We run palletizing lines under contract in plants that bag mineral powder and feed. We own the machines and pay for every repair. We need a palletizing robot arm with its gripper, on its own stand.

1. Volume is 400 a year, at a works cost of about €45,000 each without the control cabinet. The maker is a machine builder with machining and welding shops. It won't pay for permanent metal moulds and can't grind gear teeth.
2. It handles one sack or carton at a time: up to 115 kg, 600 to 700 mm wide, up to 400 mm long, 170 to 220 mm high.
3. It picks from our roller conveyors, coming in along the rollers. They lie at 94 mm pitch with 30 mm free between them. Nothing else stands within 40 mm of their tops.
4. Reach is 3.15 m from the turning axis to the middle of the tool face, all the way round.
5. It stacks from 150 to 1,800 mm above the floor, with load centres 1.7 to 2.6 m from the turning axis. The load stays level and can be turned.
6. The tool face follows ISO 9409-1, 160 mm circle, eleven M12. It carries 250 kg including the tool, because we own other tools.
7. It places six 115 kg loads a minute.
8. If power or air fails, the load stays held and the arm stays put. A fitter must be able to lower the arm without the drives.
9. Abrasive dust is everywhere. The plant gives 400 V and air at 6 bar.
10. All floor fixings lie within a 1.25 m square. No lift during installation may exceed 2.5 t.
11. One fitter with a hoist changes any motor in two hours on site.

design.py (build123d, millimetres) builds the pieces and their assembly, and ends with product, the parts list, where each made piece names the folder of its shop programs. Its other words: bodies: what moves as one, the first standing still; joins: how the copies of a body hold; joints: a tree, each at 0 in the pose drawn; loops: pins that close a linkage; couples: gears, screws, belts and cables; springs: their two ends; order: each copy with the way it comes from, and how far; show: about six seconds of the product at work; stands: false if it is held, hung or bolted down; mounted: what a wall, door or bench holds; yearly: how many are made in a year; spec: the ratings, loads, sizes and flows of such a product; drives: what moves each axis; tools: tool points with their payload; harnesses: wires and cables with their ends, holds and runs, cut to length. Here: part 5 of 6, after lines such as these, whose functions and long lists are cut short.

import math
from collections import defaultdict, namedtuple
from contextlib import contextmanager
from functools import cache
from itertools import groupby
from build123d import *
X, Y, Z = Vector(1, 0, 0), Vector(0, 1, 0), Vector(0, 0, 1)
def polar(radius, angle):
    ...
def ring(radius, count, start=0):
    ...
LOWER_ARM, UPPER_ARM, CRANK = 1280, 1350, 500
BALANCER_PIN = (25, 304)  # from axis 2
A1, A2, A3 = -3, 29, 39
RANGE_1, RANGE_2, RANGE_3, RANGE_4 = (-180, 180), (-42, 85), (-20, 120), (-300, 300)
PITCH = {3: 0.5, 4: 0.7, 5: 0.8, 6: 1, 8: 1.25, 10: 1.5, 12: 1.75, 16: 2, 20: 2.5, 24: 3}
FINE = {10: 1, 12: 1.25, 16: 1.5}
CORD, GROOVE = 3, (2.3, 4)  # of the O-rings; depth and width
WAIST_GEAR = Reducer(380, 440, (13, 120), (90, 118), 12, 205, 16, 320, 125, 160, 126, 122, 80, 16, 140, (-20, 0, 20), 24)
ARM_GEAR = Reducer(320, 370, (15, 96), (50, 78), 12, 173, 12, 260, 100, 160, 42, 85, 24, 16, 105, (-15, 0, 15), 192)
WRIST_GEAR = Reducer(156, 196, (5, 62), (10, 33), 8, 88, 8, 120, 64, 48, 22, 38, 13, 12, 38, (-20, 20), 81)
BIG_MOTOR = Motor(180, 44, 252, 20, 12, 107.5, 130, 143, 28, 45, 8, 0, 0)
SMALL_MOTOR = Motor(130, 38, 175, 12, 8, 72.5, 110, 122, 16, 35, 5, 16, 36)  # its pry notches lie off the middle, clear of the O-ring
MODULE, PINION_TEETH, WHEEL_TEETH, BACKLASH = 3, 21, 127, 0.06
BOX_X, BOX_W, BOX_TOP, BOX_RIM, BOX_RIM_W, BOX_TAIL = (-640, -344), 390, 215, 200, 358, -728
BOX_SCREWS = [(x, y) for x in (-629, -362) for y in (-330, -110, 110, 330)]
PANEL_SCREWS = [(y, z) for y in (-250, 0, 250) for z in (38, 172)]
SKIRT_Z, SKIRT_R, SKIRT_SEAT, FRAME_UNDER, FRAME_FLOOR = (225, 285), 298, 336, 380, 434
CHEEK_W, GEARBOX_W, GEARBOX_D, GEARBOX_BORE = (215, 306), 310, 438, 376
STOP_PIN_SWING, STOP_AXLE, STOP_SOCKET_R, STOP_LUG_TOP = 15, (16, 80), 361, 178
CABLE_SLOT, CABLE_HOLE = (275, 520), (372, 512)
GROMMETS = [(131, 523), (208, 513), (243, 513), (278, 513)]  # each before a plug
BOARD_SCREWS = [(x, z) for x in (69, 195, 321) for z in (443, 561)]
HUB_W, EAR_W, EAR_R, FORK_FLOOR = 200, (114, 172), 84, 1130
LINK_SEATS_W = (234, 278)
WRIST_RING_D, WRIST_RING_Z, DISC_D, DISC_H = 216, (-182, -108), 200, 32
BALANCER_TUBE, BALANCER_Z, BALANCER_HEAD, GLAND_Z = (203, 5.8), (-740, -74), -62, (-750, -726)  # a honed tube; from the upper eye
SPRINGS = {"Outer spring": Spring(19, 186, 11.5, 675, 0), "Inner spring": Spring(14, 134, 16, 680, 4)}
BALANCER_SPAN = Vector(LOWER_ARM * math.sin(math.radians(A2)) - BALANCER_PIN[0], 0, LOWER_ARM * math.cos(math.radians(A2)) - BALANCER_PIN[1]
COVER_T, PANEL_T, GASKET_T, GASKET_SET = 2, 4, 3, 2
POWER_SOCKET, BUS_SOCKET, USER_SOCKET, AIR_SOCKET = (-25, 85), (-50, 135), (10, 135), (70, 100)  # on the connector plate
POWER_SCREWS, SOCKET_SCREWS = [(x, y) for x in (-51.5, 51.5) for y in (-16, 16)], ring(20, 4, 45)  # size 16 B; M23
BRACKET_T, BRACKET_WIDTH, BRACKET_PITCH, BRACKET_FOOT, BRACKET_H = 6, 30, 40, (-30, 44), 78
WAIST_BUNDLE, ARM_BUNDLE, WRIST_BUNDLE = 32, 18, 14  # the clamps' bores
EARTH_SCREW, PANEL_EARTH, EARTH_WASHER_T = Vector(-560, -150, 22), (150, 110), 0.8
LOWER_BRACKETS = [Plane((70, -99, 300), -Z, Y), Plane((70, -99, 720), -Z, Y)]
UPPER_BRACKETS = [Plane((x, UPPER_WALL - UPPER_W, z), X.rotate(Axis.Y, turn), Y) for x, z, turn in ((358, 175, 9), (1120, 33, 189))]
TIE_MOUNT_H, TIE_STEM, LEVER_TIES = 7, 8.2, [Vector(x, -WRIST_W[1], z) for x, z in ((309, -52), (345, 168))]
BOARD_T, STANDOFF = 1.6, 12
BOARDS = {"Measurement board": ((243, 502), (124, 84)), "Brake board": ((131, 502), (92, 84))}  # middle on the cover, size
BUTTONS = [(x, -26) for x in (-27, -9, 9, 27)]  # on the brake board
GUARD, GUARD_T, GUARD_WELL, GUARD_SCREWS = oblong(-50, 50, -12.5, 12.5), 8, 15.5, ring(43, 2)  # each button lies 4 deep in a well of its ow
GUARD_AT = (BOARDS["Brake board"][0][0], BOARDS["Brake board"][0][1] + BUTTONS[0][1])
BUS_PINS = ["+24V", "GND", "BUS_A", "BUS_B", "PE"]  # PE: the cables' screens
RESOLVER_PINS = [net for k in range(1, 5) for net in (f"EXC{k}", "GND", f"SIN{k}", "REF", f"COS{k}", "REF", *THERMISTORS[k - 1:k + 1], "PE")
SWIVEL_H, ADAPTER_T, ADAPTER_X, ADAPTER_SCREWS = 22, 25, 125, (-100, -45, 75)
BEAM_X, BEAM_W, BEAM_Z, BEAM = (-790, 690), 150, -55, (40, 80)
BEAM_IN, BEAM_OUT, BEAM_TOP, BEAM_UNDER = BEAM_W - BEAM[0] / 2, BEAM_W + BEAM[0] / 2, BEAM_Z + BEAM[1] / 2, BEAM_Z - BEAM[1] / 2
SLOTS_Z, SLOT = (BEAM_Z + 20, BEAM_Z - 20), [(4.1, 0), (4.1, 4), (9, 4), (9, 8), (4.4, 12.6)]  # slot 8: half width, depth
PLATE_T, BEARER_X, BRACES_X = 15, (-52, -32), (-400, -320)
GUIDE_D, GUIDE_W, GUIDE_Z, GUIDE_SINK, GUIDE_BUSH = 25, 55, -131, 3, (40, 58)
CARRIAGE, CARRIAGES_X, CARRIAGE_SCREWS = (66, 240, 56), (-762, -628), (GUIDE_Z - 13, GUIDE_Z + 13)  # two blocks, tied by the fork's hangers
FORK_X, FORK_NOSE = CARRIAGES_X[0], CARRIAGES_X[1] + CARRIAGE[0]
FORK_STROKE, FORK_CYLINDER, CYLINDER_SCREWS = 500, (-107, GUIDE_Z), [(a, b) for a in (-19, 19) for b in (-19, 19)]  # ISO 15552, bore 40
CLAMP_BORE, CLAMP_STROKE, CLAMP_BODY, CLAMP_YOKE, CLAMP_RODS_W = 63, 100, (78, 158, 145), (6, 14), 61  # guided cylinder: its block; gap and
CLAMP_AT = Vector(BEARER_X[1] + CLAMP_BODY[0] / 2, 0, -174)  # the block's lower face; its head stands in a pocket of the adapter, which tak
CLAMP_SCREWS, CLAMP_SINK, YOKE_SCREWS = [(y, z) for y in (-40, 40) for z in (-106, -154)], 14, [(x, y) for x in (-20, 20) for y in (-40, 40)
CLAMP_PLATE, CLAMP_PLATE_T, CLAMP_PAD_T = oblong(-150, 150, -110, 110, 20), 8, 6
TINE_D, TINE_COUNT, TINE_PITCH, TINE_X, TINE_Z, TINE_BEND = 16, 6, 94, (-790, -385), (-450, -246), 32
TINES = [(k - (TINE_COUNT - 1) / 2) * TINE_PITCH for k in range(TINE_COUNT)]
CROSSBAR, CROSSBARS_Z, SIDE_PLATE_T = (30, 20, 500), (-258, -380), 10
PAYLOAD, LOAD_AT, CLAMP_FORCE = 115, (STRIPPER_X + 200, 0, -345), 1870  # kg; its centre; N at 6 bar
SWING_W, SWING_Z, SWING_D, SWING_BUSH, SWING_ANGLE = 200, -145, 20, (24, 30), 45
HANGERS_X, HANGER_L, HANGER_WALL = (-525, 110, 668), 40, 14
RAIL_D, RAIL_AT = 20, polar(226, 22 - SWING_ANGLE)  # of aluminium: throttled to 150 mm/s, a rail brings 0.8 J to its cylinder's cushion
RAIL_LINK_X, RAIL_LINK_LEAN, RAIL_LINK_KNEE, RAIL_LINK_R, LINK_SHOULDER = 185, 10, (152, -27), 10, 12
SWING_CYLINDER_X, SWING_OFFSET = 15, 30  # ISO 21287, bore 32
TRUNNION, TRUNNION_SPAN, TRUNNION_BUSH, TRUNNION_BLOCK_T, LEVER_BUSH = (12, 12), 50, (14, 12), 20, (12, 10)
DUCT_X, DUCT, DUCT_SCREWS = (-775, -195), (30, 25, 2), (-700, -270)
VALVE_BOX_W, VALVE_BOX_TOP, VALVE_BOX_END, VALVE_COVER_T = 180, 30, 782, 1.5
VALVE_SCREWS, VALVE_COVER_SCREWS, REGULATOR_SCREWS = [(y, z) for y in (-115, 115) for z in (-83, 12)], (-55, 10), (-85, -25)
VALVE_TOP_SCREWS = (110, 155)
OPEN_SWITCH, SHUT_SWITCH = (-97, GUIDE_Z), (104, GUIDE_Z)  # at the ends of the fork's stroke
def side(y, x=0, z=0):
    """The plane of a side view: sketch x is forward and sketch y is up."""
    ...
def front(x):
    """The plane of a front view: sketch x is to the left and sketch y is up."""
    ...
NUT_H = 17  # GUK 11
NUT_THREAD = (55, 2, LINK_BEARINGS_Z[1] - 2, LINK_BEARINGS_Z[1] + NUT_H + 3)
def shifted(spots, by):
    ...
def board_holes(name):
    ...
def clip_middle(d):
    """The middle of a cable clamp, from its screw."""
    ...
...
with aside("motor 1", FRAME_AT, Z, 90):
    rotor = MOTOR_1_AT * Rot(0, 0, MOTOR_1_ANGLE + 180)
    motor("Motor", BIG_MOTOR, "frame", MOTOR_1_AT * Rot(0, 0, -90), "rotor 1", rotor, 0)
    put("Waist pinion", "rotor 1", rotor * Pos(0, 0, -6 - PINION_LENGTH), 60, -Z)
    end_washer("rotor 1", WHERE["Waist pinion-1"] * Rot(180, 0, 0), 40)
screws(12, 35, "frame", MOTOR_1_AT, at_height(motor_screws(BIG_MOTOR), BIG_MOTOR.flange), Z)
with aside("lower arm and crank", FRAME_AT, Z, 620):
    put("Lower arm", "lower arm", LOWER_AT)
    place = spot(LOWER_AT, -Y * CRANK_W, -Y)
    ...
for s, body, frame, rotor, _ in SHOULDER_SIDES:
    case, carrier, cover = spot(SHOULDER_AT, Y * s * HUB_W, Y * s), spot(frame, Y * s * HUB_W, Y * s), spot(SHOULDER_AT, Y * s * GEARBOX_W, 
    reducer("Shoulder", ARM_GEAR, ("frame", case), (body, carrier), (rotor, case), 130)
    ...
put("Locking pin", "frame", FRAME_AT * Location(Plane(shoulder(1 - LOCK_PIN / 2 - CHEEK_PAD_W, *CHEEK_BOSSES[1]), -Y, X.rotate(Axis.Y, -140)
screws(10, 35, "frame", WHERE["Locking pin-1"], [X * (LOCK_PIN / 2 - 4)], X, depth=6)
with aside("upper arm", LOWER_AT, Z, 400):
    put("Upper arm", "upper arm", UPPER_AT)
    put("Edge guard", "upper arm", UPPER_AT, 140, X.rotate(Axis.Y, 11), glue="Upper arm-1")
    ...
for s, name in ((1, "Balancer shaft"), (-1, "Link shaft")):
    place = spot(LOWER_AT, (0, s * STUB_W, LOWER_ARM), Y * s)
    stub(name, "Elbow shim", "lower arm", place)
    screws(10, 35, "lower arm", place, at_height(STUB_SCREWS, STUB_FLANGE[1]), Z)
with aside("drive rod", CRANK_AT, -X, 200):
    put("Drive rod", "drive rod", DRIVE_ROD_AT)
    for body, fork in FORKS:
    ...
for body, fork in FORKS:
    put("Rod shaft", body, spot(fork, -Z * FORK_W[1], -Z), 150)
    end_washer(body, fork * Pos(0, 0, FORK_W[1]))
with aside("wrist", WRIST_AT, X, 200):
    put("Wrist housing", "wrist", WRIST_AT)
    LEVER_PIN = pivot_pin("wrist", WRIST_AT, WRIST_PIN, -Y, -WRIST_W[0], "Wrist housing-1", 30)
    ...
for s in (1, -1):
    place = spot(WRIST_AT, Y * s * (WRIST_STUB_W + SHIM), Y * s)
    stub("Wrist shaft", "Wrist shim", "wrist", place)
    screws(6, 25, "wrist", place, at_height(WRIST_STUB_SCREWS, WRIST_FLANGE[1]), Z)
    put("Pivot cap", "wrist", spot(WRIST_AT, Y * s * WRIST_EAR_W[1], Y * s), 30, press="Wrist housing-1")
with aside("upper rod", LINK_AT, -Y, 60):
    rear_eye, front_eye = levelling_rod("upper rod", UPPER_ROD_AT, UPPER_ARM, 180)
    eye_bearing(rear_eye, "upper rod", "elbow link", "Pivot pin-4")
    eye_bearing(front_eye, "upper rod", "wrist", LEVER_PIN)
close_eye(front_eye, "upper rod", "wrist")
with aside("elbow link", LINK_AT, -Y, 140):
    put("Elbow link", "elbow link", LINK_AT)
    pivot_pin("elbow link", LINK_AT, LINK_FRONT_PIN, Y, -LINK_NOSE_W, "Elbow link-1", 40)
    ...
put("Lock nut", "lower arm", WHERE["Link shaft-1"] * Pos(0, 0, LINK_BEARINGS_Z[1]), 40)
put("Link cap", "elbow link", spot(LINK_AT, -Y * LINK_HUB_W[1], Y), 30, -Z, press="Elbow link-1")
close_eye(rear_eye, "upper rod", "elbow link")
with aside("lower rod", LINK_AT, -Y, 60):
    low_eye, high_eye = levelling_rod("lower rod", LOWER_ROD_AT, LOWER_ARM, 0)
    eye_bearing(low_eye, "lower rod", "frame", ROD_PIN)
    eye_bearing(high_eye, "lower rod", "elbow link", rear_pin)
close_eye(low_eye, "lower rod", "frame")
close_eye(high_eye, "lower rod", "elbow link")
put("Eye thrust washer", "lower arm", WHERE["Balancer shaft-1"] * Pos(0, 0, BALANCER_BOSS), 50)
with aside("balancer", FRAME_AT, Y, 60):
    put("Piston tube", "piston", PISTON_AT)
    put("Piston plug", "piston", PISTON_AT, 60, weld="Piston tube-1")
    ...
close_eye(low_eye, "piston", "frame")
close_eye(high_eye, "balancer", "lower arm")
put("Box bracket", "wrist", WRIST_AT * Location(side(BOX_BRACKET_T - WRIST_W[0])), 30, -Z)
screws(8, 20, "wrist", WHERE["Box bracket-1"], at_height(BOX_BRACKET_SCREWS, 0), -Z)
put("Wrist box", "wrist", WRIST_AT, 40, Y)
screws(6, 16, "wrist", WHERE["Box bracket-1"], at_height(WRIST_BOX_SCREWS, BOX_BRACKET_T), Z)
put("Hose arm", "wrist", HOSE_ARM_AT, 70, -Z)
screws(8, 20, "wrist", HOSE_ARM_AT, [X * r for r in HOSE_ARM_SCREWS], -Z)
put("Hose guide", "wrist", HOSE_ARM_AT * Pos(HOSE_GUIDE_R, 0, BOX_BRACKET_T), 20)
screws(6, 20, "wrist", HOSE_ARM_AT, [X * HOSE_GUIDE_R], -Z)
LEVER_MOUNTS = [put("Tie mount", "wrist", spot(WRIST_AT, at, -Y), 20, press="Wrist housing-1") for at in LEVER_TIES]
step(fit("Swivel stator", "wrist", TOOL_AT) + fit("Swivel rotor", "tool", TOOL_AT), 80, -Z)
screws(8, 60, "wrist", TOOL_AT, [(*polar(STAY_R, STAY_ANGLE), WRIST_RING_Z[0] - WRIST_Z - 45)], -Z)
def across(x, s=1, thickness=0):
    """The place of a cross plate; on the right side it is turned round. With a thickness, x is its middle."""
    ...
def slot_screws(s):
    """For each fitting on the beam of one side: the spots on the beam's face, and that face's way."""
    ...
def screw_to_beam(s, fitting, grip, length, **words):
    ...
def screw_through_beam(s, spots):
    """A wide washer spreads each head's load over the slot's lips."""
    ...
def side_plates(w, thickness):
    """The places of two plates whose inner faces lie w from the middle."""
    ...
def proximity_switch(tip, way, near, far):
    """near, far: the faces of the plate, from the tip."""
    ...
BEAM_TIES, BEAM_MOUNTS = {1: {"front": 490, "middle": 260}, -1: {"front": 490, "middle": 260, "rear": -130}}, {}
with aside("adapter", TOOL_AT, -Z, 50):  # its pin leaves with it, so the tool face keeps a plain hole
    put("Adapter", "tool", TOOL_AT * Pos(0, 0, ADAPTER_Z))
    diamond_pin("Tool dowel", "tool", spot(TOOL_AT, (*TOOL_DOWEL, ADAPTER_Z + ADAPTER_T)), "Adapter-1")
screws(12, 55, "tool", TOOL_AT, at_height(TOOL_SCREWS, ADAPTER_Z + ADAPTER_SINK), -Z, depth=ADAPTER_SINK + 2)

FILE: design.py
with aside("gripper", TOOL_AT, -Z, 120):
    put("Cross brace", "tool", [across(x, 1, PLATE_T) for x in BRACES_X])
    for s in (1, -1):
        beam = put("Beam", "tool", TOOL_AT * Pos(0, s * BEAM_W, BEAM_Z), 30, Y * s)
        for at, way in sorted(((at, way) for spots, way in slot_screws(s).values() for at in spots), key=lambda nut: nut[0].X):
            put("Slot nut", "tool", spot(TOOL_AT, at, way), BEAM_X[1] - at.X + 20, X)
        screw_through_beam(s, [(x, z) for x in BRACES_X for z in SLOTS_Z])
        for name, x in BEAM_TIES[s].items():
            BEAM_MOUNTS[s, name] = put("Tie mount", "tool", TOOL_AT * Pos(x, s * BEAM_W, BEAM_TOP), 20, clamp=beam)
        BEAM_MOUNTS[s, "inner"] = put("Tie mount", "tool", spot(TOOL_AT, (230, s * BEAM_IN, SLOTS_Z[1]), Y * -s), 20, clamp=beam)
    BEAM_MOUNTS["supply"] = put("Tie mount", "tool", spot(TOOL_AT, (380, -BEAM_IN, SLOTS_Z[0]), Y), 20, clamp=beam)  # they clip into the slots; their barbs aren't drawn
    put("Bearer", "tool", across(BEARER_X[0]), 30, -Y)
    for s in (1, -1):
        screw_to_beam(s, "bearer", BEARER_H, 80)
    place = spot(TOOL_AT, (BEARER_X[1], *FORK_CYLINDER), -X, 90)
    step(fit("Fork cylinder", "tool", place) + fit("Fork cylinder rod", "fork", place * Pos(0, 0, FORK_STROKE)), FORK_STROKE + FORK_REACH + 25, -Z)
    screws(6, 35, "tool", place, at_height(CYLINDER_SCREWS, BEARER_T), Z)
    SHUT_SENSOR = proximity_switch((FORK_NOSE + FORK_STROKE + 2, *SHUT_SWITCH), X, 8, 8 + BEARER_T)
    put("Guide rod", "tool", [across(BEAM_X[0] - GUIDE_SINK) * Pos(*guide) for guide in GUIDES], 20, -Z)
    screws(10, 25, "tool", across(BEARER_X[1]), at_height(GUIDES, -BEARER_SINK), Z)
    for name, x in zip(("front", "rear"), CARRIAGES_X[::-1]):
        with aside(f"{name} carriage", TOOL_AT, -X, x - BEAM_X[0] + 80):
            carriage = put("Carriage", "fork", across(x))
            put("Guide bush", "fork", [across(x) * Pos(*guide, BUSH_FLOOR) for guide in GUIDES], 70)
            put("Bush circlip", "fork", [across(x) * Pos(*guide, BUSH_END) for guide in GUIDES], 20, snap=carriage)
    with aside("rear plate", TOOL_AT, -X, 40):
        put("Rear plate", "tool", across(BEAM_X[0] - PLATE_T))
        OPEN_SENSOR = proximity_switch((FORK_X - 2, *OPEN_SWITCH), -X, 26, 26 + PLATE_T)
    screws(10, 30, "tool", WHERE["Rear plate-1"], at_height(GUIDES, 0), -Z)
    screws(8, 35, "tool", WHERE["Rear plate-1"], at_height(BEAM_ENDS, 0), -Z)
    with aside("fork", TOOL_AT, -Z, 80):
        hangers = fit("Fork hanger", "fork", *side_plates(CARRIAGE[1] / 2, SIDE_PLATE_T))
        step(hangers, 0)
        for name, z in zip(("Top crossbar", "Crossbar"), CROSSBARS_Z):
            join("weld", put(name, "fork", TOOL_AT * Pos(TINE_X[0], 0, z), 20, -X), *hangers)
        put("Tine", "fork", [TOOL_AT * Pos(0, y, 0) for y in TINES], 170, -Z)
        for k, y in enumerate(TINES, 1):
            join("press", f"Tine-{k}", put("Tine pin", "fork", spot(TOOL_AT, (TINE_X[0] + CROSSBAR[0] / 2, y, CROSSBARS_Z[0]), -X), 40, press="Top crossbar-1"))
        screws(8, 8, "fork", TOOL_AT, [(TINE_X[0] + TINE_D / 2 + 8, y, CROSSBARS_Z[1]) for y in TINES], X, "Set screw")
    for s in (1, -1):
        screws(8, 25, "fork", TOOL_AT, [(x, s * (CARRIAGE[1] / 2 + SIDE_PLATE_T), z) for x, z in FORK_SCREWS], Y * s)
    with aside("stripper", TOOL_AT, -Z, 100):
        put("Stripper plate", "tool", TOOL_AT)
        put("Stripper hanger", "tool", side_plates(BEAM_OUT, BRACKET_T), 40, -X, weld="Stripper plate-1")
    for s in (1, -1):
        screw_to_beam(s, "stripper", BRACKET_T, 16)
    put("Front plate", "tool", across(BEAM_X[1]), 20)
    screws(8, 35, "tool", WHERE["Front plate-1"], at_height(BEAM_ENDS, PLATE_T), Z)
    put("Valve terminal", "tool", TOOL_AT, 30, X)
    screws(6, 16, "tool", WHERE["Front plate-1"], at_height(VALVE_SCREWS, PLATE_T + 6), Z)
    put("Valve cover", "tool", TOOL_AT * Location(Plane((VALVE_BOX_END, 0, VALVE_COVER_MID), -Y, -X)), 100, -Z)
    for s in (1, -1):
        screws(6, 12, "tool", WHERE["Front plate-1"], [(s * (VALVE_BOX_W + VALVE_COVER_T), z, PLATE_T / 2) for z in VALVE_COVER_SCREWS], X * s, "Button screw")
    screws(6, 12, "tool", TOOL_AT, [(REGULATOR_AT.X, y, REGULATOR_AT.Z) for y in VALVE_TOP_SCREWS], Z, "Button screw")
    put("Regulator", "tool", TOOL_AT * Pos(REGULATOR_AT), 20)
    screws(6, 20, "tool", TOOL_AT, [(REGULATOR_AT.X, y, REGULATOR_AT.Z + 6) for y in REGULATOR_SCREWS], Z)
    put("Air tank", "tool", TOOL_AT, 30, -Y)
    screw_to_beam(-1, "tank", 5, 16)
    put("Cable duct", "tool", across(0) * Pos(-BEAM_W, BEAM_TOP), 20, Y)
    screw_to_beam(-1, "duct", DUCT[2], 12)
    for s, name in ((1, "left"), (-1, "right")):
        rail, ram = f"{name} rail", f"{name} ram"
        for x in HANGERS_X:
            hanger = put("Shaft hanger", "tool", across(x, s, HANGER_L), 20, X)
            put("Swing bush", "tool", across(x, s, SWING_BUSH[1]) * Pos(SWING_W, SWING_Z), 45, press=hanger)
        screw_to_beam(s, "hangers", HANGER_WALL, 25)
        place, cylinder = TOOL_AT * Pos(SWING_CYLINDER_X, s * TRUNNION_W, BEAM_Z), f"{name} cylinder"
        with aside(cylinder, TOOL_AT, Y * s, 60):
            step(fit("Swing cylinder", cylinder, place) + (clevis := fit("Swing cylinder rod", ram, place)), 0)
            for x, out in zip(TRUNNION_BLOCKS_X, (-1, 1)):
                with aside(f"{name} {'front' if out > 0 else 'rear'} trunnion", TOOL_AT, X * out, 30):
                    trunnion_block = put("Trunnion block", "tool", across(x, s, TRUNNION_BLOCK_T))
                    put("Trunnion bush", "tool", spot(TOOL_AT, (x - out * TRUNNION_BLOCK_T / 2, s * TRUNNION_W, BEAM_Z), X * out), 20, -Z, press=trunnion_block)
        screw_to_beam(s, "trunnions", HANGER_WALL, 25, depth=80)
        rear, middle, fore = (across(x, s, SIDE_PLATE_T) * Pos(SWING_W, SWING_Z) * Rot(0, 0, SWING_ANGLE) for x in SWING_PINS_X)
        with aside(f"{name} lever", middle, -X, 70):
            hubs = [put("Swing lever", rail, middle)]
            put("Lever bush", rail, middle * Pos(LEVER_R, 0), 20, press=hubs[0])
        put("Clevis pin", ram, spot(place, (-10, 0, CLEVIS_Z), X), 30, press=clevis[0])
        link_lever = across(RAIL_LINK_X, 1, SIDE_PLATE_T) * Pos(s * SWING_W, SWING_Z) * Rot(0, 0, LINK_LEVERS[s])
        with aside(f"{name} link lever", TOOL_AT, -Z, 80):
            hubs.append(put("Swing lever", rail, link_lever))
            put("Lever bush", rail, link_lever * Pos(LEVER_R, 0), 20, press=hubs[1])
        shaft = put("Swing shaft", rail, across(0) * Pos(s * SWING_W, SWING_Z) * Rot(0, 0, s * SWING_ANGLE), 1300)
        hubs += [put("Swing arm", rail, arm, 30, Z * s * way) for arm, way in ((rear, -1), (fore, 1))]
        for hub in hubs:
            join("press", shaft, put("Cross pin", rail, spot(WHERE[hub], (0, 16, SIDE_PLATE_T / 2), -Y), 40, press=hub))
        side_rail = put("Side rail", rail, spot(rear, (*RAIL_AT, SIDE_PLATE_T * (s > 0)), Z * s), 40, X)
        for z, way in ((-SIDE_PLATE_T, -Z), (SIDE_RAIL_L + SIDE_PLATE_T, Z)):
            screws(8, 25, rail, WHERE[side_rail], [Z * z], way)
    place = across(RAIL_LINK_X - LINK_SHOULDER / 2 - SIDE_PLATE_T) * Pos(LINK_EYES[-1]) * Rot(0, 0, RAIL_LINK_SPAN.get_angle(X))
    put("Rail link", "rail link", place, 100, -Y)
    put("Link screw", "rail link", [place * Pos(cut.at) for cut in RAIL_LINK_HOLES], 30)
for s in (1, -1):
    screw_through_beam(s, [(x, SLOTS_Z[0]) for x in ADAPTER_SCREWS])
place = TOOL_AT * Pos(CLAMP_AT)
step(fit("Clamp cylinder", "tool", place) + fit("Clamp cylinder rod", "clamp", place), 160, -Z)
screws(8, 80, "tool", across(BEARER_X[1]), at_height(CLAMP_SCREWS, CLAMP_BODY[0] - CLAMP_SINK), Z, depth=CLAMP_SINK + 2)
with aside("clamp", TOOL_AT, -Z, 30):
    place = WHERE[put("Clamp plate", "clamp", place * Pos(0, 0, YOKE_Z - CLAMP_PLATE_T))]
    put("Clamp pad", "clamp", place * Pos(0, 0, -CLAMP_PAD_T), 20, -Z, glue="Clamp plate-1")
screws(8, 20, "clamp", place, at_height(YOKE_SCREWS, 0), -Z, "Button screw")

# ---------------------------------------------------------------- boards and covers
PANEL_AT, BOARD_COVER_AT = BASE_AT * Location(front(BOX_X[0] - GASKET_SET - PANEL_T)), FRAME_AT * Location(side(GEARBOX_W + GASKET_SET + COVER_T))
put("Connector gasket", "stand", BASE_AT * Location(front(BOX_X[0] - GASKET_T)), 110, -Z)
with aside("connector plate", BASE_AT, -X, 120):
    put("Connector plate", "stand", PANEL_AT)
    for name, at, spots in (("Power socket", POWER_SOCKET, POWER_SCREWS), ("Signal socket", BUS_SOCKET, SOCKET_SCREWS), ("Signal socket", USER_SOCKET, SOCKET_SCREWS)):
        screws(4, 8, "stand", WHERE[put(name, "stand", spot(PANEL_AT, at, -Z), 30)], at_height(spots, 4), Z)
    put("Air bulkhead", "stand", spot(PANEL_AT, AIR_SOCKET, -Z), 30)
    put("Bulkhead nut", "stand", PANEL_AT * Pos(*AIR_SOCKET, PANEL_T), 30)
    earth_screw(PANEL_AT * Pos(*PANEL_EARTH, PANEL_T))
screws(6, 16, "stand", PANEL_AT, at_height(PANEL_SCREWS, 0), -Z, "Button screw")
put("Board gasket", "frame", FRAME_AT * Location(side(GEARBOX_W + GASKET_T)), 30, -Z)
LOWER_CLAMPS = [arm_bracket("lower arm", LOWER_AT, plane, 10, 16, ARM_BUNDLE, [Y * 60, Vector(x, plane.origin.Y, z) - plane.origin, X * 350])
                for plane, (x, z) in zip(LOWER_BRACKETS, ((70, 0), (13, FORK_FLOOR + 25)))]  # by the foot and by the fork
UPPER_CLAMPS = [arm_bracket("upper arm", UPPER_AT, plane, 6, 12, ARM_BUNDLE, [Y * 31, Vector(x, plane.origin.Y, z) - plane.origin, Z * -290])
                for plane, (x, z) in zip(UPPER_BRACKETS, ((190, 200), (1132, 30)))]  # by the elbow's mouth and by the hand hole

with aside("boards", FRAME_AT, Y, 50):
    put("Board cover", "frame", BOARD_COVER_AT)
    put("Button boot", "frame", [BOARD_COVER_AT * Pos(*at) for at in shifted(BUTTONS, BOARDS["Brake board"][0])], 10, -Z, snap="Board cover-1")
    put("Standoff", "frame", [BOARD_COVER_AT * Pos(*hole_at) for name, (at, _) in BOARDS.items() for hole_at in shifted(board_holes(name), at)], 20, -Z, press="Board cover-1")
    put("Button guard", "frame", BOARD_COVER_AT * Pos(*GUARD_AT, -GUARD_T), 20, -Z)
    screws(4, 8, "frame", BOARD_COVER_AT, at_height(shifted(GUARD_SCREWS, GUARD_AT), COVER_T), Z)
    for name, (at, _) in BOARDS.items():
        screws(3, 6, "frame", WHERE[put(name, "frame", BOARD_COVER_AT * Pos(*at, STANDOFF), 30)], at_height(board_holes(name), BOARD_T), Z)
screws(6, 16, "frame", BOARD_COVER_AT, at_height(BOARD_SCREWS, 0), -Z, "Button screw")
put("Base gasket", "stand", BASE_AT * Pos(0, 0, BOX_RIM), 30)
put("Base cover", "stand", BASE_AT * Pos(0, 0, BOX_RIM + GASKET_SET), 30)
screws(6, 16, "stand", WHERE["Base cover-1"], at_height(BOX_SCREWS, COVER_T), Z, "Button screw")

# ================================================================ parts list
WHITE, GREY, DARK, BRIGHT, BLACKENED = "#f1eee2 paint", "#c9ccd2 paint", "#2b2a2c paint", "aluminium", "blackened steel"
IRON, S235, S355, C45, ALLOY, ALUMINIUM, SHEET = "ductile iron", "mild steel S235", "structural steel S355", "steel C45", "alloy steel 42CrMo4", "aluminium 6061-T6", "steel DC01"


def made(material, finish, *names):
    PIECES.update({name: {"folder": name.lower().replace(" ", "_"), "material": material, "finish": finish} for name in names})


def bought(name, what, grams=None, material="steel", finish="steel", **words):
    PIECES[name] = {"bought": what, "finish": finish, **({"material": material, "grams": grams} if grams else {}), **words}


def thread(male, d, pitch, start, end):
    return {"male": male, "d": d, "pitch": pitch, "from": point(Location(), start), "to": point(Location(), end)}


def threads(cuts):
    return [thread(False, cut.d, cut.pitch, cut.at, cut.at - cut.way * cut.depth) for cut in cuts if cut.kind == "tapped"]


made(IRON, WHITE, "Base", "Waist housing", "Frame", "Gearbox cover", "Lower arm", "Crank", "Drive rod", "Upper arm", "Elbow link")
made("aluminium A356", WHITE, "Wrist housing")  # heat treated to T6
made("cast steel", WHITE, "Rod eye")
made(ALLOY, "steel", "Waist wheel", "Waist pinion")  # 30 HRC: the flanks bear 750 MPa, and take 435 at rated and 690 at peak torque
made(ALLOY, WHITE, "Pivot pin", "Rod shaft", "Link shaft", "Balancer shaft")
made(ALLOY, BLACKENED, "Wrist shaft", "Stop pin", "Locking pin")
made(C45, WHITE, "End washer")
made(C45, BLACKENED, "Rod spacer", "Turning disc")
made(IRON, BLACKENED, "Piston")  # runs greased in the honed tube
made(S355, WHITE, "Lower rod tube", "Upper rod tube", "Balancer tube", "Balancer lid", "Balancer gland", "Eye plug", "Piston plug")
made(S355, "chrome", "Piston tube")
made(S355, BLACKENED, "Cable tube")
made("acetal (POM)", "black plastic", "Cable mouth")
made(ALUMINIUM, WHITE, "Eye cap")
made("spring steel", BLACKENED, *SPRINGS)
made("acetal (POM)", "white plastic", "Guide sleeve")
made(S235, GREY, "Top plate", "Post", "Rail", "Pad", "Foot", "Gusset")
made(SHEET, WHITE, "Base cover", "Connector plate", "Board cover", "Entry plate")
made("foam", "black rubber", "Base gasket", "Connector gasket", "Board gasket")  # closed-cell EPDM
made("FR4", "green plastic", *BOARDS)
made(S235, "zinc steel", "Floor bracket", "Arm bracket", "Swing lever")
made(S235, DARK, "Box bracket", "Hose arm", "Stripper plate", "Stripper hanger")
made(SHEET, DARK, "Valve cover")
made("aluminium 6063-T6", BRIGHT, "Beam")
made("aluminium 6063-T6", DARK, "Cable duct")
made(ALUMINIUM, BRIGHT, "Adapter", "Rear plate", "Bearer", "Cross brace", "Carriage", "Trunnion block", "Clamp plate")
made("rubber NBR", "black rubber", "Clamp pad")
made(ALUMINIUM, DARK, "Front plate", "Shaft hanger", "Swing arm")
made(C45, "chrome", "Swing shaft")
made("hardened shaft steel", "chrome", "Guide rod")
made("stainless steel 420", "stainless steel", "Tine")
made("stainless steel 304", "stainless steel", "Crossbar", "Fork hanger", "Top crossbar", "Elbow shim", "Wrist shim")
made(ALUMINIUM, BRIGHT, "Side rail", "Rail link", "Button guard")
made(ALUMINIUM, WHITE, "Pivot cap")
made("acetal (POM)", "black plastic", "Eye thrust washer", "Rod thrust washer")
made("foam", "black rubber", "Entry gasket")  # closed-cell EPDM

for name, gear, what, grams in (("Waist", WAIST_GEAR, "hollow cycloidal reducer 3100 Nm, ratio 24", (23000, 200, 30000, 2300, 12000, 1300, 4700, 10)),
                                ("Shoulder", ARM_GEAR, "cycloidal reducer 4900 Nm, ratio 192", (15000, 150, 21000, 1500, 7000, 1500, 600, 9)),
                                ("Wrist", WRIST_GEAR, "cycloidal reducer 480 Nm, ratio 81", (4000, 40, 3000, 280, 900, 330, 150, 4))):
    for part, weight in zip(("reducer case", "reducer seal", "reducer carrier", "reducer bearing", "reducer disc", "reducer crank", "input gear", "reducer O-ring"), grams):
        bought(f"{name} {part}", what, weight, *(("rubber NBR", "black rubber") if part.endswith(("seal", "O-ring")) else ()))
    PIECES[f"{name} reducer carrier"]["threads"] = threads(carrier_holes(gear))
PIECES["Waist input gear"]["threads"] = threads(CENTRE_GEAR_HOLES)
PIECES["Wrist reducer case"]["threads"] = threads([WRIST_DRAIN])
for name, what, grams in (("Motor", "AC servo motor 400 V 28 Nm 4200 rpm with 24 V brake, resolver and thermistor", (8500, 9500, 3800, 300, 200, 6000)),
                          ("Wrist motor", "AC servo motor 400 V 7 Nm with 24 V brake, resolver and thermistor", (3200, 2900, 1100, 100, 70, 1700))):
    for part, weight, look in zip(("housing", "stator", "brake", "resolver", "bearing", "rotor"), grams, (("aluminium", WHITE), ("steel", "copper"), ("steel", BLACKENED), ("steel", "brass"), (), ())):
        bought(f"{name} {part}", what, weight, *look)
PIECES["Motor rotor"]["threads"] = threads([MOTOR_SHAFT_HOLE])
for name, what, grams in (("Eye", "sealed spherical roller bearing C3, 40x80x28", 570), ("Elbow", "tapered roller bearing 32012, 60x95x23", 600), ("Wrist", "tapered roller bearing 32008, 40x68x19", 280),
                          ("Crank", "sealed ball bearing 61924 C3, 120x165x22", 1200)):
    bought(f"{name} bearing inner ring", what, 0.6 * grams)
    bought(f"{name} bearing outer ring", what, 0.4 * grams)
for name, what, grams in (("Tube seal", "radial shaft seal 120x150x12", 120), ("Elbow seal", "radial shaft seal 70x95x10", 55), ("Wrist seal", "radial shaft seal 50x68x8", 25),
                          ("Elbow cap", "sealing cap 85x10", 50), ("Wrist cap", "sealing cap 60x6", 20), ("Rod wiper", "rod wiper 85x95x7", 20),
                          ("Button boot", "sealing boot for a push button", 1), ("Grommet", "multi-hole membrane grommet for a hole of 20 in a wall of 4, to five cables", 3)):
    bought(name, what, grams, "rubber NBR", "black rubber")
for name, middle in O_RINGS.items():
    bought(f"{name} O-ring", f"ORING {middle - CORD}x{CORD}", round(0.027 * middle), "rubber NBR", "black rubber")
bought("Link cap", "sealing cap 95x10", 70, finish=WHITE)
bought("Circlip", "circlip DIN 472 80x2.5", 22, "spring steel", BLACKENED, flexible=True)
bought("Bush circlip", "circlip DIN 472 40x1.75", 5, "spring steel", BLACKENED, flexible=True)
bought("Lock nut", "shaft nut with nylon locking ring GUK 11, M55x2", 210, threads=[thread(False, *NUT_THREAD[:2], Z * 0, Z * NUT_H)])
bought("Gland bush", "wrapped plain bush 85x90x20", 115, "bronze", "bronze")
bought("Guide bush", "self-aligning linear ball bushing 25x40x58, sealed, 3.9 kN", 110)
bought("Trunnion bush", "wrapped plain bush 12x14x12", 4, "bronze", "bronze")
bought("Lever bush", "wrapped plain bush 10x12x10", 3, "bronze", "bronze")
bought("Swing bush", "plain bush 20x24x30", 30, "bronze", "bronze")
bought("Damper", "polyurethane block buffer 60x45x50 on a steel plate", 230, "polyurethane", "#dcd9cf plastic")
bought("Oil plug", "oil plug M16x1.5 with sealing ring", 35, finish=BLACKENED, threads=[thread(True, 16, FINE[16], Z * 0, Z * -12)])
bought("Drain coupling", "oil drain coupling M16x1.5 with sealing ring", 150, finish=BLACKENED, threads=[thread(True, 16, FINE[16], Z * 0, Z * -12)])
bought("Breather", "sintered breather filter M12", 14, "brass", "brass", threads=[thread(True, 12, PITCH[12], Z * 0, Z * -10)])
bought("Wrist plug", "taper plug DIN 906 M10x1", 4, finish=BLACKENED, threads=[thread(True, 10, FINE[10], Z * 0, Z * -8)])
bought("Level plug", "taper plug DIN 906 M16x1.5", 12, finish=BLACKENED, threads=[thread(True, 16, FINE[16], Z * 0, Z * -10)])
bought("Waist drain coupling", "oil drain coupling M16x1.5 with taper thread", 150, finish=BLACKENED, threads=[thread(True, 16, FINE[16], Z * 0, Z * -12)])
bought("Base bolt", "ISO4017 M24x130", finish=BLACKENED)
bought("Base washer", "ISO7089 M24", finish=BLACKENED)
bought("Wide washer", "wide washer 8.4x24x2", 6, finish="zinc steel")  # ISO 7093
bought("Earth washer", "serrated lock washer DIN 6798 A 6.4", 0.4, finish="zinc steel")
for name, what in (("Base dowel", "ISO2338 20x40"), ("Frame dowel", "ISO2338 12x30"), ("Clevis pin", "ISO2338 10x20"), ("Cross pin", "ISO2338 5x32"), ("Stop axle", "ISO2338 16x80"),
                   ("Standoff", "STANDOFF M3x12")):
    bought(name, what)
bought("Diamond pin", "diamond locating pin 12x26 with collar, hardened, shank p6, head d8", 19)
bought("Tool dowel", "diamond locating pin 12x45 with collar, hardened, shank p6, head d8", 29)
bought("Tine pin", "slotted spring pin ISO 8752 6x30, stainless", 4, "stainless steel 420", "stainless steel")
bought("Link screw", "shoulder screw ISO 7379 10x12, M8", 22, finish=BLACKENED, threads=[thread(True, 8, PITCH[8], Z * 0, Z * -13)])
bought("Power socket", "heavy-duty modular panel socket 16 B, 500 V, 12 x 40 A, 8 x 16 A, earth and four screen clamps", 260, "aluminium", "grey paint")
bought("Signal socket", "M23 flange socket, 12 poles", 70, "brass", "chrome")
bought("Air bulkhead", "bulkhead push-in fitting M16 for 8 mm hose", 55, "brass", "chrome", threads=[thread(True, 16, 1.5, Z * 0, Z * -22)])
bought("Bulkhead nut", "thin nut M16x1.5", 8, "brass", "chrome", threads=[thread(False, 16, 1.5, Z * 0, Z * 5)])
bought("Wrist box", "junction box for air and signals", 1400, "aluminium", DARK, threads=threads(WRIST_BOX_HOLES))
bought("Hose guide", "hose clamp 13 with flared mouths", 35, "PA6", "yellow plastic", threads=[thread(False, 6, 1, Z * 0, Z * 14)])
for name, grams in (("Swivel stator", 1100), ("Swivel rotor", 3400)):
    bought(name, "rotary union with slip ring, 10 bar, 6 x 2 A", grams, "aluminium", DARK)
bought("Tie mount", "push-in cable tie mount 8", 2, "PA6", "black plastic")
for d, grams in ((WAIST_BUNDLE, 55), (ARM_BUNDLE, 35), (WRIST_BUNDLE, 30)):
    bought(f"Cable clamp {d}", f"rubber-lined cable clamp DIN 3016, {d}x25", grams, finish="black rubber")
bought("Edge guard", "rubber edge guard for a wall of 12, 190 long", 20, "rubber EPDM", "black rubber")
bought("Slot nut", "slot nut 8 M8", 18, finish="zinc steel", threads=[thread(False, 8, 1.25, Z * -4, Z * -11.5)])
bought("Fork cylinder", f"pneumatic cylinder ISO 15552, bore 40, stroke {FORK_STROKE}, cushioned, with flow controls", 2120, "aluminium", BRIGHT, threads=threads(CYLINDER_HOLES))
bought("Fork cylinder rod", PIECES["Fork cylinder"]["bought"], 1200, finish="chrome", threads=[thread(True, 12, FINE[12], Z * FORK_REACH, Z * (FORK_REACH + 24))])
bought("Clamp cylinder", f"guided pneumatic cylinder, bore {CLAMP_BORE}, stroke {CLAMP_STROKE}, with pilot-operated check valve and position sensor", 3700, "aluminium", BRIGHT)
bought("Clamp cylinder rod", PIECES["Clamp cylinder"]["bought"], 2900, finish="chrome", threads=threads(YOKE_HOLES))
bought("Swing cylinder", "compact pneumatic cylinder ISO 21287, bore 32, stroke 60, with end cushions for 1 J, flow controls, front trunnions and clevis", 580, "aluminium", BRIGHT)
bought("Swing cylinder rod", PIECES["Swing cylinder"]["bought"], 200, finish="chrome")
bought("Air tank", "air reservoir 0.5 l, 10 bar", 800, finish=DARK)
bought("Valve terminal", "valve terminal 24 V with four bistable 5/2 valves, inlet check valve, pressure switch, three inputs and bus node", 2300, "aluminium", "dark grey plastic")
bought("Regulator", "pressure regulator with gauge, 0.5 to 10 bar", 250, "aluminium", DARK)
bought("Proximity switch", "inductive proximity switch M12, 24 V, factor 1, range 4 mm", 25, "brass", "chrome", threads=[thread(True, 12, 1, Z * 0, Z * 50)])
bought("Switch nut", "thin nut M12x1", 4, "brass", "chrome", threads=[thread(False, 12, 1, Z * 0, Z * 4)])


# ================================================================ motion
def hinge(name, on, moves, frame, axis=Y, span=None, pose=0, **words):
    return {"name": name, "type": "hinge", "on": on, "moves": moves, "at": point(frame), "axis": direction(frame, axis), **({"range": [end - pose for end in span]} if span else {}), **words}


def slide(name, on, moves, frame, axis, span):
    return {**hinge(name, on, moves, frame, axis, span), "type": "slide"}


def pin(first, second, frame, axis=Y, **words):
    return {"between": [first, second], "at": point(frame), "axis": direction(frame, axis), **words}


def balancer_stretch(angle):
    return math.dist(polar(LOWER_ARM, 90 - angle), BALANCER_PIN) - BALANCER_SPAN.length


ARMS_APART = 70  # the controller keeps axis 3 within so many degrees of axis 2
ELBOW_SPAN, SWINGS = (-ARMS_APART, ARMS_APART), ((1, "left", 1), (-1, "right", 2))
JOINTS = [
    hinge("axis 1", "stand", "frame", FRAME_AT * Pos(0, 0, SKIRT_Z[1]), Z, RANGE_1, A1),
    hinge("axis 2", "frame", "lower arm", SHOULDER_AT, Y, RANGE_2, A2, after={"axis 3": 22 - A3, "axis 4": 90}),
    hinge("axis 3", "frame", "crank", SHOULDER_AT, Y, RANGE_3, A3, after={"axis 2": 50 - A2, "axis 4": 90}),
    hinge("elbow", "lower arm", "upper arm", LINK_AT, Y, ELBOW_SPAN, A3 - A2),
    hinge("crank pin", "crank", "drive rod", DRIVE_ROD_AT, Y, ELBOW_SPAN, A2 - A3),
    hinge("link pivot", "lower arm", "elbow link", LINK_AT * Pos(0, -sum(LINK_SEATS_W) / 2, 0), -Y, RANGE_2, A2),
    hinge("lower rod pin", "frame", "lower rod", LOWER_ROD_AT, Y, RANGE_2, A2),
    hinge("wrist pivot", "upper arm", "wrist", WRIST_AT, -Y, RANGE_3, A3),
    hinge("upper rod pin", "elbow link", "upper rod", UPPER_ROD_AT, Y, RANGE_3, A3),
    hinge("balancer pin", "lower arm", "balancer", BALANCER_AT, Y, (-15, 15), BALANCER_SPAN.get_angle(Z) - A2),
    slide("balancer stroke", "balancer", "piston", BALANCER_AT * Pos(0, 0, GLAND_Z[1]), -Z, [math.floor(balancer_stretch(5)), math.ceil(balancer_stretch(RANGE_2[1]))]),
    hinge("axis 4", "wrist", "tool", TOOL_AT * Pos(0, 0, 2 * DISC_H), Z, RANGE_4),
    hinge("stop pin", "frame", "stop pin", WHERE["Stop pin-1"], X, (-STOP_PIN_SWING, STOP_PIN_SWING), holds_by="load"),  # it hangs until the base's lug pushes it
    hinge("waist wheel", "frame", "waist wheel", WHERE["Waist wheel-1"], Z),
    *[hinge(f"rotor {k}", "frame", f"rotor {k}", WHERE[f"Motor rotor-{k}"], Z) for k in (1, 2, 3)],
    hinge("rotor 4", "wrist", "rotor 4", MOTOR_4_AT, Z),
    slide("fork", "tool", "fork", TOOL_AT * Pos(FORK_X, 0, GUIDE_Z), X, (0, FORK_STROKE)),
    slide("clamp", "tool", "clamp", TOOL_AT * Pos(CLAMP_AT), -Z, (0, CLAMP_STROKE)),
    *[hinge(f"{name} trunnion", "tool", f"{name} cylinder", WHERE[f"Swing cylinder-{k}"], X * s, (0, 9)) for s, name, k in SWINGS],
    *[slide(f"{name} ram", f"{name} cylinder", f"{name} ram", WHERE[f"Swing cylinder-{k}"], -Z, (0, 2 * SWING_OFFSET)) for _, name, k in SWINGS],
    *[hinge(f"{name} rail", "tool", f"{name} rail", TOOL_AT * Pos(0, s * SWING_W, SWING_Z), X * -s, (0, 2 * SWING_ANGLE)) for s, name, _ in SWINGS],
    hinge("rail link pin", "left rail", "rail link", across(RAIL_LINK_X) * Pos(LINK_EYES[1]), Z, (0, 2 * SWING_ANGLE)),
]
LOOPS = [
    pin("drive rod", "upper arm", UPPER_AT * Pos(-CRANK, 0, 0)),
    pin("lower rod", "elbow link", LOWER_ROD_AT * Pos(0, 0, LOWER_ARM)),
    pin("upper rod", "wrist", UPPER_ROD_AT * Pos(0, 0, UPPER_ARM)),
    pin("piston", "frame", PISTON_AT),
    *[pin(f"{name} rail", f"{name} ram", WHERE[f"Swing cylinder-{k}"] * Pos(0, 0, CLEVIS_Z), X) for _, name, k in SWINGS],
    pin("rail link", "right rail", across(RAIL_LINK_X) * Pos(LINK_EYES[-1]), Z),
]
COUPLES = [
    {"follows": "waist wheel", "drive": "axis 1", "ratio": -WAIST_GEAR.ratio, "between": ["Waist input gear-1", "Waist reducer carrier-1"], "unit": True},
    {"follows": "rotor 1", "drive": "waist wheel", "ratio": -WHEEL_TEETH / PINION_TEETH, "between": ["Waist pinion-1", "Waist wheel-1"]},
    *[{"follows": f"rotor {k + 1}", "drive": f"axis {k + 1}", "ratio": s * ARM_GEAR.ratio, "between": [f"Shoulder input gear-{k}", f"Shoulder reducer carrier-{k}"], "unit": True} for s, _, k in SWINGS],
    {"follows": "rotor 4", "drive": "axis 4", "ratio": WRIST_GEAR.ratio, "between": ["Wrist input gear-1", "Wrist reducer carrier-1"], "unit": True},
]
# Axes 2 and 3: 28 Nm x 192 x 0.85, at 4160 rpm. With 250 kg on the flange and the upper arm level, axis 3 holds 4100 Nm.
DRIVES = [
    *[{"joint": f"axis {k}", "by": [f"Motor stator-{k}", f"Motor rotor-{k}"], "rated": rated, "peak": peak, "speed": 130, "brake": True} for k, rated, peak in ((1, 3100, 7800), (2, 4550, 9500), (3, 4550, 9500))],
    {"joint": "axis 4", "by": ["Wrist motor stator-1", "Wrist motor rotor-1"], "rated": 480, "peak": 1300, "speed": 300, "brake": True},
    {"joint": "fork", "by": ["Fork cylinder-1", "Fork cylinder rod-1"], "rated": 630, "peak": 750, "speed": 600},  # the cylinders at 6 bar
    {"joint": "clamp", "by": ["Clamp cylinder-1", "Clamp cylinder rod-1"], "rated": 1680, "peak": CLAMP_FORCE, "speed": 400},
    *[{"joint": f"{name} ram", "by": [f"Swing cylinder-{k}", f"Swing cylinder rod-{k}"], "rated": 410, "peak": 480, "speed": 150} for _, name, k in SWINGS],
]
FORK_UNDER, FORK_BACK = {"fork": FORK_STROKE}, {"fork": 0}
CENTRE, GRIP, RELEASE = {"left ram": 60}, {"clamp": 70}, {"clamp": 0, "left ram": 0}  # both rams push; the link keeps the right one in step


def reach_to(a1, a2, a3, a4):
    return {"axis 1": a1 - A1, "axis 2": a2 - A2, "axis 3": a3 - A3, "axis 4": a4}


# ================================================================ wiring
# The robot works inside a fence. The controller, with the drives, the stop buttons and the contactors, stands in a cabinet of its own; the cables end at the base's sockets.
# 400 V, three phases from one drive each, at the power socket: motors 1 to 3 (20 A, 4 mm2) and motor 4 (5 A, 1 mm2), each in a screened torsion cable that is unbroken up to its motor.
# 24 V, 2.2 A at the power socket: LIFT from the brake contactor and RELEASE, which a battery in the cabinet feeds, for the buttons, to the brake board, and from there a cable to each motor's brake.
# 24 V, 0.3 A and RS-485 at the first signal socket, to the measurement board, and from there a screened cable to each motor's resolver and thermistor.
# 24 V, 1 A and the field bus at the second signal socket, and air at 6 bar: through the wrist box and the swivel to the valve terminal,
# which works the four cylinders and reads the fork's two switches and the clamp's.
# Earth goes from the power socket's two leading contacts to screws in the base and the connector plate, and in each motor's cable to its housing.
# Every screen is earthed: the motor cables' at the power socket's screen clamps and at the motor; the signal cables' at the shells of their sockets,
# which bear on bare metal of the connector plate, and from there through the measurement board to each resolver, and through pin 1 of each field bus plug to the valves.
def end(copy, by, at, out, frame=None, **words):
    """A wire's end, in the frame of its copy."""
    frame = frame or WHERE[copy]
    return {"on": copy, "by": by, "at": point(frame, at), "out": direction(frame, out), **{key: direction(frame, word) if isinstance(word, Vector) else word for key, word in words.items()}}


def tie(copy, frame, at, along):
    return {**({"tie": copy} if copy else {}), "at": point(frame, at), "along": direction(frame, along.normalized())}


def clamp_hold(copy, bundle, along=X):
    return {"by": copy, **tie(None, WHERE[copy], clip_middle(bundle), along)}


def mount_tie(copy, bundle, along):
    return tie(copy, WHERE[copy], Z * (TIE_MOUNT_H + bundle / 2), along)


def past(frame, *spots):
    return [point(frame, at) for at in spots]


def contacts(copy, spots, z):
    return {str(k): point(WHERE[copy], x, y, z) for k, (x, y) in enumerate(spots, 1)}


def cable(kind, d, start, stop, nets, first, second, colours, amps):
    return {"kind": kind, "d": d, "from": start, "to": stop, "cores": [[net, str(a), str(b), colour, 0 if net == "PE" else amps] for net, a, b, colour in zip(nets, first, second, colours)]}


def hose(d, start, stop):
    return {"kind": f"blue PU hose {d}x{d - 2}", "d": d, "from": start, "to": stop}


CORES, FIELD_BUS = ("brown", "white", "green", "yellow", "grey", "pink", "blue", "red", "screen"), ("TOOL_24V", "TOOL_0V", "CAN_H", "CAN_L", "PE")
BUS_CORES, MOTOR_CORES = (*CORES[:4], "screen"), ("black", "brown", "grey", "green-yellow", "screen")
CAN_PINS, SWITCH_PINS = (2, 3, 4, 5, 1), (1, 3, 4)  # CiA 303-1; IEC 60947-5-2
POWER_CONTACTS = {"amps": 28, "mm2": 4}  # of an M23 motor plug


def field_bus(start, stop, first=CAN_PINS):
    return cable("4x0.25 screened robot cable", 5.3, start, stop, FIELD_BUS, first, CAN_PINS, BUS_CORES, 1)


def motor_cables(k):
    (size, d, amps), first = (4, 11.9, 20) if k < 4 else (1, 7.5, 5), 1 if k % 2 else 10
    return [cable(f"4x{size} screened robot cable", d, "power", f"motor {k}", (f"U{k}", f"V{k}", f"W{k}", "PE", "PE"), (*range(4 * k - 3, 4 * k + 1), 22 + k), (1, 4, 3, 2, "shell"), MOTOR_CORES, amps),
            cable("2x0.5 robot cable", 5, "brakes", f"brake {k}", (f"BRAKE{k}", "0V"), (k + 2, k + 8), (1, 3), CORES, 0.6),
            cable("8x0.14 screened robot cable", 6.1, f"resolvers {(k + 1) // 2}", f"feedback {k}", RESOLVER_PINS[9 * k - 9:9 * k], range(first, first + 9), range(1, 10), CORES, 0.05)]


def motor_ends(k, copy, motor, **words):
    power, signals, brake = motor_sockets(motor)
    return {f"motor {k}": end(copy, "M23 6", power, Y, **POWER_CONTACTS, **words), f"feedback {k}": end(copy, "M12 12", signals, Y, **words), f"brake {k}": end(copy, "M8 4", brake, Y, **words)}


def valve(port, by="fitting"):
    return end("Valve terminal-1", by, VALVE_PORTS[port], -X)


BOARD_PLUGS = {"brakes": ("Brake", "J1", 225), "measurement": ("Measurement", "J1", 205), "resolvers 1": ("Measurement", "J2", 205), "resolvers 2": ("Measurement", "J3", 205)}
POWER_PINS, EARTH_PINS = [(6.7 * (k // 2 - 4.5), 14 * (k % 2) - 7) for k in range(20)], [(38, 0), (-38, 0)]
SCREEN_CLAMPS = [(x, 0) for x in (-27, -13, 0, 13)]
ARM_HARNESS = {
    "name": "Arm", "after": "Board gasket-1",

    "ends": {
        "power": end("Power socket-1", "ferrule", Z * -22, -Z, pins=contacts("Power socket-1", [*POWER_PINS, *EARTH_PINS, *SCREEN_CLAMPS], -22)),  # crimp contacts
        **{name: end(f"Signal socket-{k}", "solder", Z * -20, -Z, pins=contacts(f"Signal socket-{k}", [*ring(5, 4), polar(10, 45)], -20)) for k, name in ((1, "bus"), (2, "user"))},  # the fifth is the shell's tag
        "air": end("Air bulkhead-1", "fitting", Z * -22, -Z),
        "earth": end("Base-1", "ring M6", EARTH_SCREW, Y, row=Z), "plate": end("Connector plate-1", "ring M6", (*PANEL_EARTH, PANEL_T), -Y, row=Z),
        **{name: {"board": f"{board} board-1", "ref": ref, "fitted_in_place": True} for name, (board, ref, _) in BOARD_PLUGS.items()},  # the housings go on behind the grommets
        **motor_ends(1, "Motor housing-1", BIG_MOTOR, row=X, exit=-Z), **motor_ends(2, "Motor housing-2", BIG_MOTOR, row=X), **motor_ends(3, "Motor housing-3", BIG_MOTOR, row=X),
        **motor_ends(4, "Wrist motor housing-1", SMALL_MOTOR, row=Z, exit=-X),
        "box air": end("Wrist box-1", "fitting", *BOX_PORTS["air in"]), "box signals": end("Wrist box-1", "M12 5", *BOX_PORTS["signals in"], row=Y)},
    "holds": {
        "base": clamp_hold(BASE_CLAMP, WAIST_BUNDLE), "waist": clamp_hold(FRAME_CLAMPS[0], WAIST_BUNDLE), "frame": clamp_hold(FRAME_CLAMPS[1], ARM_BUNDLE, -X), "right": clamp_hold(FRAME_CLAMPS[2], ARM_BUNDLE),
        **{f"lower {k}": clamp_hold(copy, ARM_BUNDLE, -X) for k, copy in enumerate(LOWER_CLAMPS, 1)}, "upper 1": clamp_hold(UPPER_CLAMPS[0], ARM_BUNDLE), "upper 2": clamp_hold(UPPER_CLAMPS[1], ARM_BUNDLE, -X),
        "wrist": clamp_hold(WRIST_CLAMP, WRIST_BUNDLE, -X), "guide": {"by": "Hose guide-1", **tie(None, WHERE["Hose guide-1"], Z * HOSE_GUIDE_H, Y)},
        "split 1": tie(None, FRAME_AT, (70, 185, 500), -X), "split 2": tie(None, FRAME_AT, (325, 480, 522), Vector(-0.3, 1, 0.2)), "split 3": tie(None, FRAME_AT, (292, -480, 522), Vector(0.1, -1, 0.2)),
        "left": tie(None, FRAME_AT, (215, 105, 488), Y), "knot": tie(None, WRIST_AT, (345, -142, -66), Vector(1, 0.4, 0.7))},
    "runs": [
        *[[name, length, "base"] for name, length in (("power", 170), ("bus", 200), ("user", 190), ("air", 195))], ["power", 190, "earth"], ["power", 225, "plate"],
        {"via": ["base", 1070, *past(BASE_AT, (-160, 0, 60), (20, 0, 50), (40, 0, 130), (0, 0, 230)), *past(FRAME_AT, (-15, 0, 400)), "waist"], "cover": "grey sleeve"},
        *[{"cover": "ties", "via": ["left", length, *past(FRAME_AT, ((x + 215) / 2, 155, 478), (x, CHEEK_W[0] - 12, z), (x, CHEEK_W[0] + 12, z)), name]}
          for (name, (*_, length)), (x, z) in zip(BOARD_PLUGS.items(), GROMMETS)],
        *[{"via": via, "cover": "sleeve"} for via in (
            ["waist", 165, "left"], ["left", 180, "split 1"], ["left", 495, *past(FRAME_AT, (315, 165, 500), *[(CABLE_HOLE[0], y, CABLE_HOLE[1]) for y in (255, 320)]), "split 2"],
            ["waist", 210, "right", 335, *past(FRAME_AT, (250, -235, 495), (272, -320, 508)), "split 3"], ["waist", 200, "frame"],
            ["upper 2", 380, *past(WRIST_AT, (5, 18, -5)), "wrist"])],
        *[[f"split {k}", length, f"{plug} {k}"] for k, lengths in ((1, (180, 205, 205)), (2, (175, 185, 205)), (3, (170, 185, 200))) for plug, length in zip(("motor", "feedback", "brake"), lengths)],
        *[{"via": via, "cover": "ties"} for via in (["lower 1", 423, "lower 2"], ["upper 1", 777, "upper 2"])],
        ["frame", 680, *past(FRAME_AT, (395, -75, 590)), *past(LOWER_AT, (70, -55, 0)), "lower 1"],
        ["lower 2", 985, *past(LOWER_AT, (10, -25, 1130), (10, -18, 1300)), *past(UPPER_AT, (150, -16, 135)), "upper 1"],
        ["wrist", 240, *past(WRIST_AT, (165, 60, -20)), "motor 4"], ["wrist", 200, "feedback 4"], ["wrist", 180, "brake 4"],
        ["upper 2", 545, *past(WRIST_AT, (-15, -15, -10), (-10, -60, -125)), "guide", 345, *past(WRIST_AT, (190, -190, -130)), "knot"],
        ["knot", 225, "box air"], ["knot", 230, "box signals"]],
    "wires": [["PE", "power.21", "earth.1", "4 mm2 green-yellow"], ["PE", "power.22", "plate.1", "4 mm2 green-yellow"]],
    "cables": [
        *[one for k in range(1, 5) for one in motor_cables(k)],
        cable("4x0.25 screened robot cable", 5.3, "bus", "measurement", BUS_PINS, range(1, 6), range(1, 6), BUS_CORES, 0.3),
        cable("3x0.75 robot cable", 5.7, "power", "brakes", ("LIFT", "RELEASE", "0V"), (17, 18, 19), (1, 2, 7), CORES, 2.2),
        field_bus("user", "box signals", range(1, 6)), hose(8, "air", "box air")]}
DRESS_HARNESS = {
    "name": "Wrist dress",
    "ends": {"air": end("Wrist box-1", "fitting", *BOX_PORTS["air out"]), "signals": end("Wrist box-1", "M12 5", *BOX_PORTS["signals out"], row=Z, exit=-X),
             "swivel air": end("Swivel stator-1", "fitting", SWIVEL_IN[0], Z), "swivel signals": end("Swivel stator-1", "M12 5", SWIVEL_IN[1], Z, row=X)},
    "holds": {"lever": mount_tie(LEVER_MOUNTS[0], 13, X), "arch": mount_tie(LEVER_MOUNTS[1], 8, Vector(polar(1, 20)))},
    "runs": [["air", 690, *past(WRIST_AT, (696, -29, 60), (758, -40, 123), (730, -60, 184), (632, -100, 210), (487, -135, 203)), "arch"],
             ["arch", 395, *past(WRIST_AT, (230, -145, 104), (183, -148, 23), (237, -145, -44)), "lever"],
             ["signals", 395, *past(WRIST_AT, (385, -145, 110), (275, -160, 10)), "lever"],
             ["lever", 475, *past(WRIST_AT, (445, -60, -25), (470, 40, -80)), "swivel air"],
             ["lever", 495, *past(WRIST_AT, (410, -60, -15), (395, 80, -15), (335, 135, -90)), "swivel signals"]],
    "cables": [hose(8, "air", "swivel air"), field_bus("signals", "swivel signals")]}


def gripper_harness(s, name, k, hoses, switches, runs, **words):
    """What lies along one beam: the hoses of its swing cylinder and of one slide, and the leads of switches."""
    swing = {f"swing {name} {n}": end(f"Swing cylinder-{k}", "fitting", at, X) for n, at in enumerate(COMPACT_PORTS)}
    hoses = {**swing, **hoses}
    return {
        "name": f"Gripper {name}", **words,
        "ends": {**{port: valve(port) for port in hoses}, **{port: valve(port, "M8 4") for port in switches}, **{f"{port} end": far for port, far in {**hoses, **switches}.items()}},
        "holds": {hold: mount_tie(BEAM_MOUNTS[s, hold], 7 if s < 0 and hold in ("rear", "inner") else 15, -X) for hold in (*BEAM_TIES[s], "inner")},
        "runs": [*[[port, 225 if port in swing else 255, "front"] for port in hoses], *[[port, 210 if port == "shut switch" else 240, *past(TOOL_AT, (590, s * 105, -2)), "front"] for port in switches],
                 {"via": ["front", 233, "middle"], "cover": "ties"}, *[["middle", 245, f"{port} end"] for port in swing],
                 {"via": ["front", 305, *past(TOOL_AT, (400, s * 112, 0), (330, s * 92, -45)), "inner"], "cover": "ties"}, *runs],
        "cables": [*[hose(6, port, f"{port} end") for port in hoses],
                   *[cable("3x0.25 cable", 4.3, port, f"{port} end", (*FIELD_BUS[:2], port.split()[0].upper()), SWITCH_PINS, SWITCH_PINS, ("brown", "blue", "black"), 0.1) for port in switches]]}


def switch_end(copy):
    return end(copy, "M12 4", Z * 50, Z, row=X)


FORK_ENDS = [end("Fork cylinder-1", "fitting", at, -Z) for at in cylinder_ports(FORK_STROKE)]
LEFT_HARNESS = gripper_harness(
    *SWINGS[0], {f"clamp {n}": end("Clamp cylinder-1", "fitting", at, X) for n, at in enumerate(CLAMP_PORTS)},
    {"shut switch": switch_end(SHUT_SENSOR), "clamp switch": end("Clamp cylinder-1", "M8 4", CLAMP_SOCKET, X, row=Y)},
    [["inner", length, f"{port} end"] for port, length in (("clamp 0", 250), ("clamp 1", 235), ("clamp switch", 185), ("shut switch", 220))])
RIGHT_HARNESS = gripper_harness(
    *SWINGS[1], {"fork 0": FORK_ENDS[0]}, {"open switch": switch_end(OPEN_SENSOR)},
    [["inner", 245, "fork 0 end"], ["middle", 392, "rear"],
     ["rear", 900, *past(TOOL_AT, (DUCT_X[1] - 30, -BEAM_W, 0), (DUCT_X[0], -BEAM_W, 0), (-880, -130, -40), (-895, -105, -110)), "open switch end"]], after="@gripper")
SUPPLY_HARNESS = {
    "name": "Gripper supply",
    "ends": {"air": end("Swivel rotor-1", "fitting", SWIVEL_OUT[0], X), "bus": end("Swivel rotor-1", "M12 5", SWIVEL_OUT[1], X, row=Y),
             "regulator": end("Regulator-1", "fitting", REGULATOR_PORTS[0], -X), "valves": valve("bus", "M12 5")},
    "holds": {"beam": mount_tie(BEAM_MOUNTS["supply"], 13, X)},
    "runs": [["air", 285, "beam"], ["bus", 270, "beam"], ["beam", 330, "regulator"], ["beam", 320, "valves"]],
    "cables": [hose(8, "air", "regulator"), field_bus("bus", "valves")]}
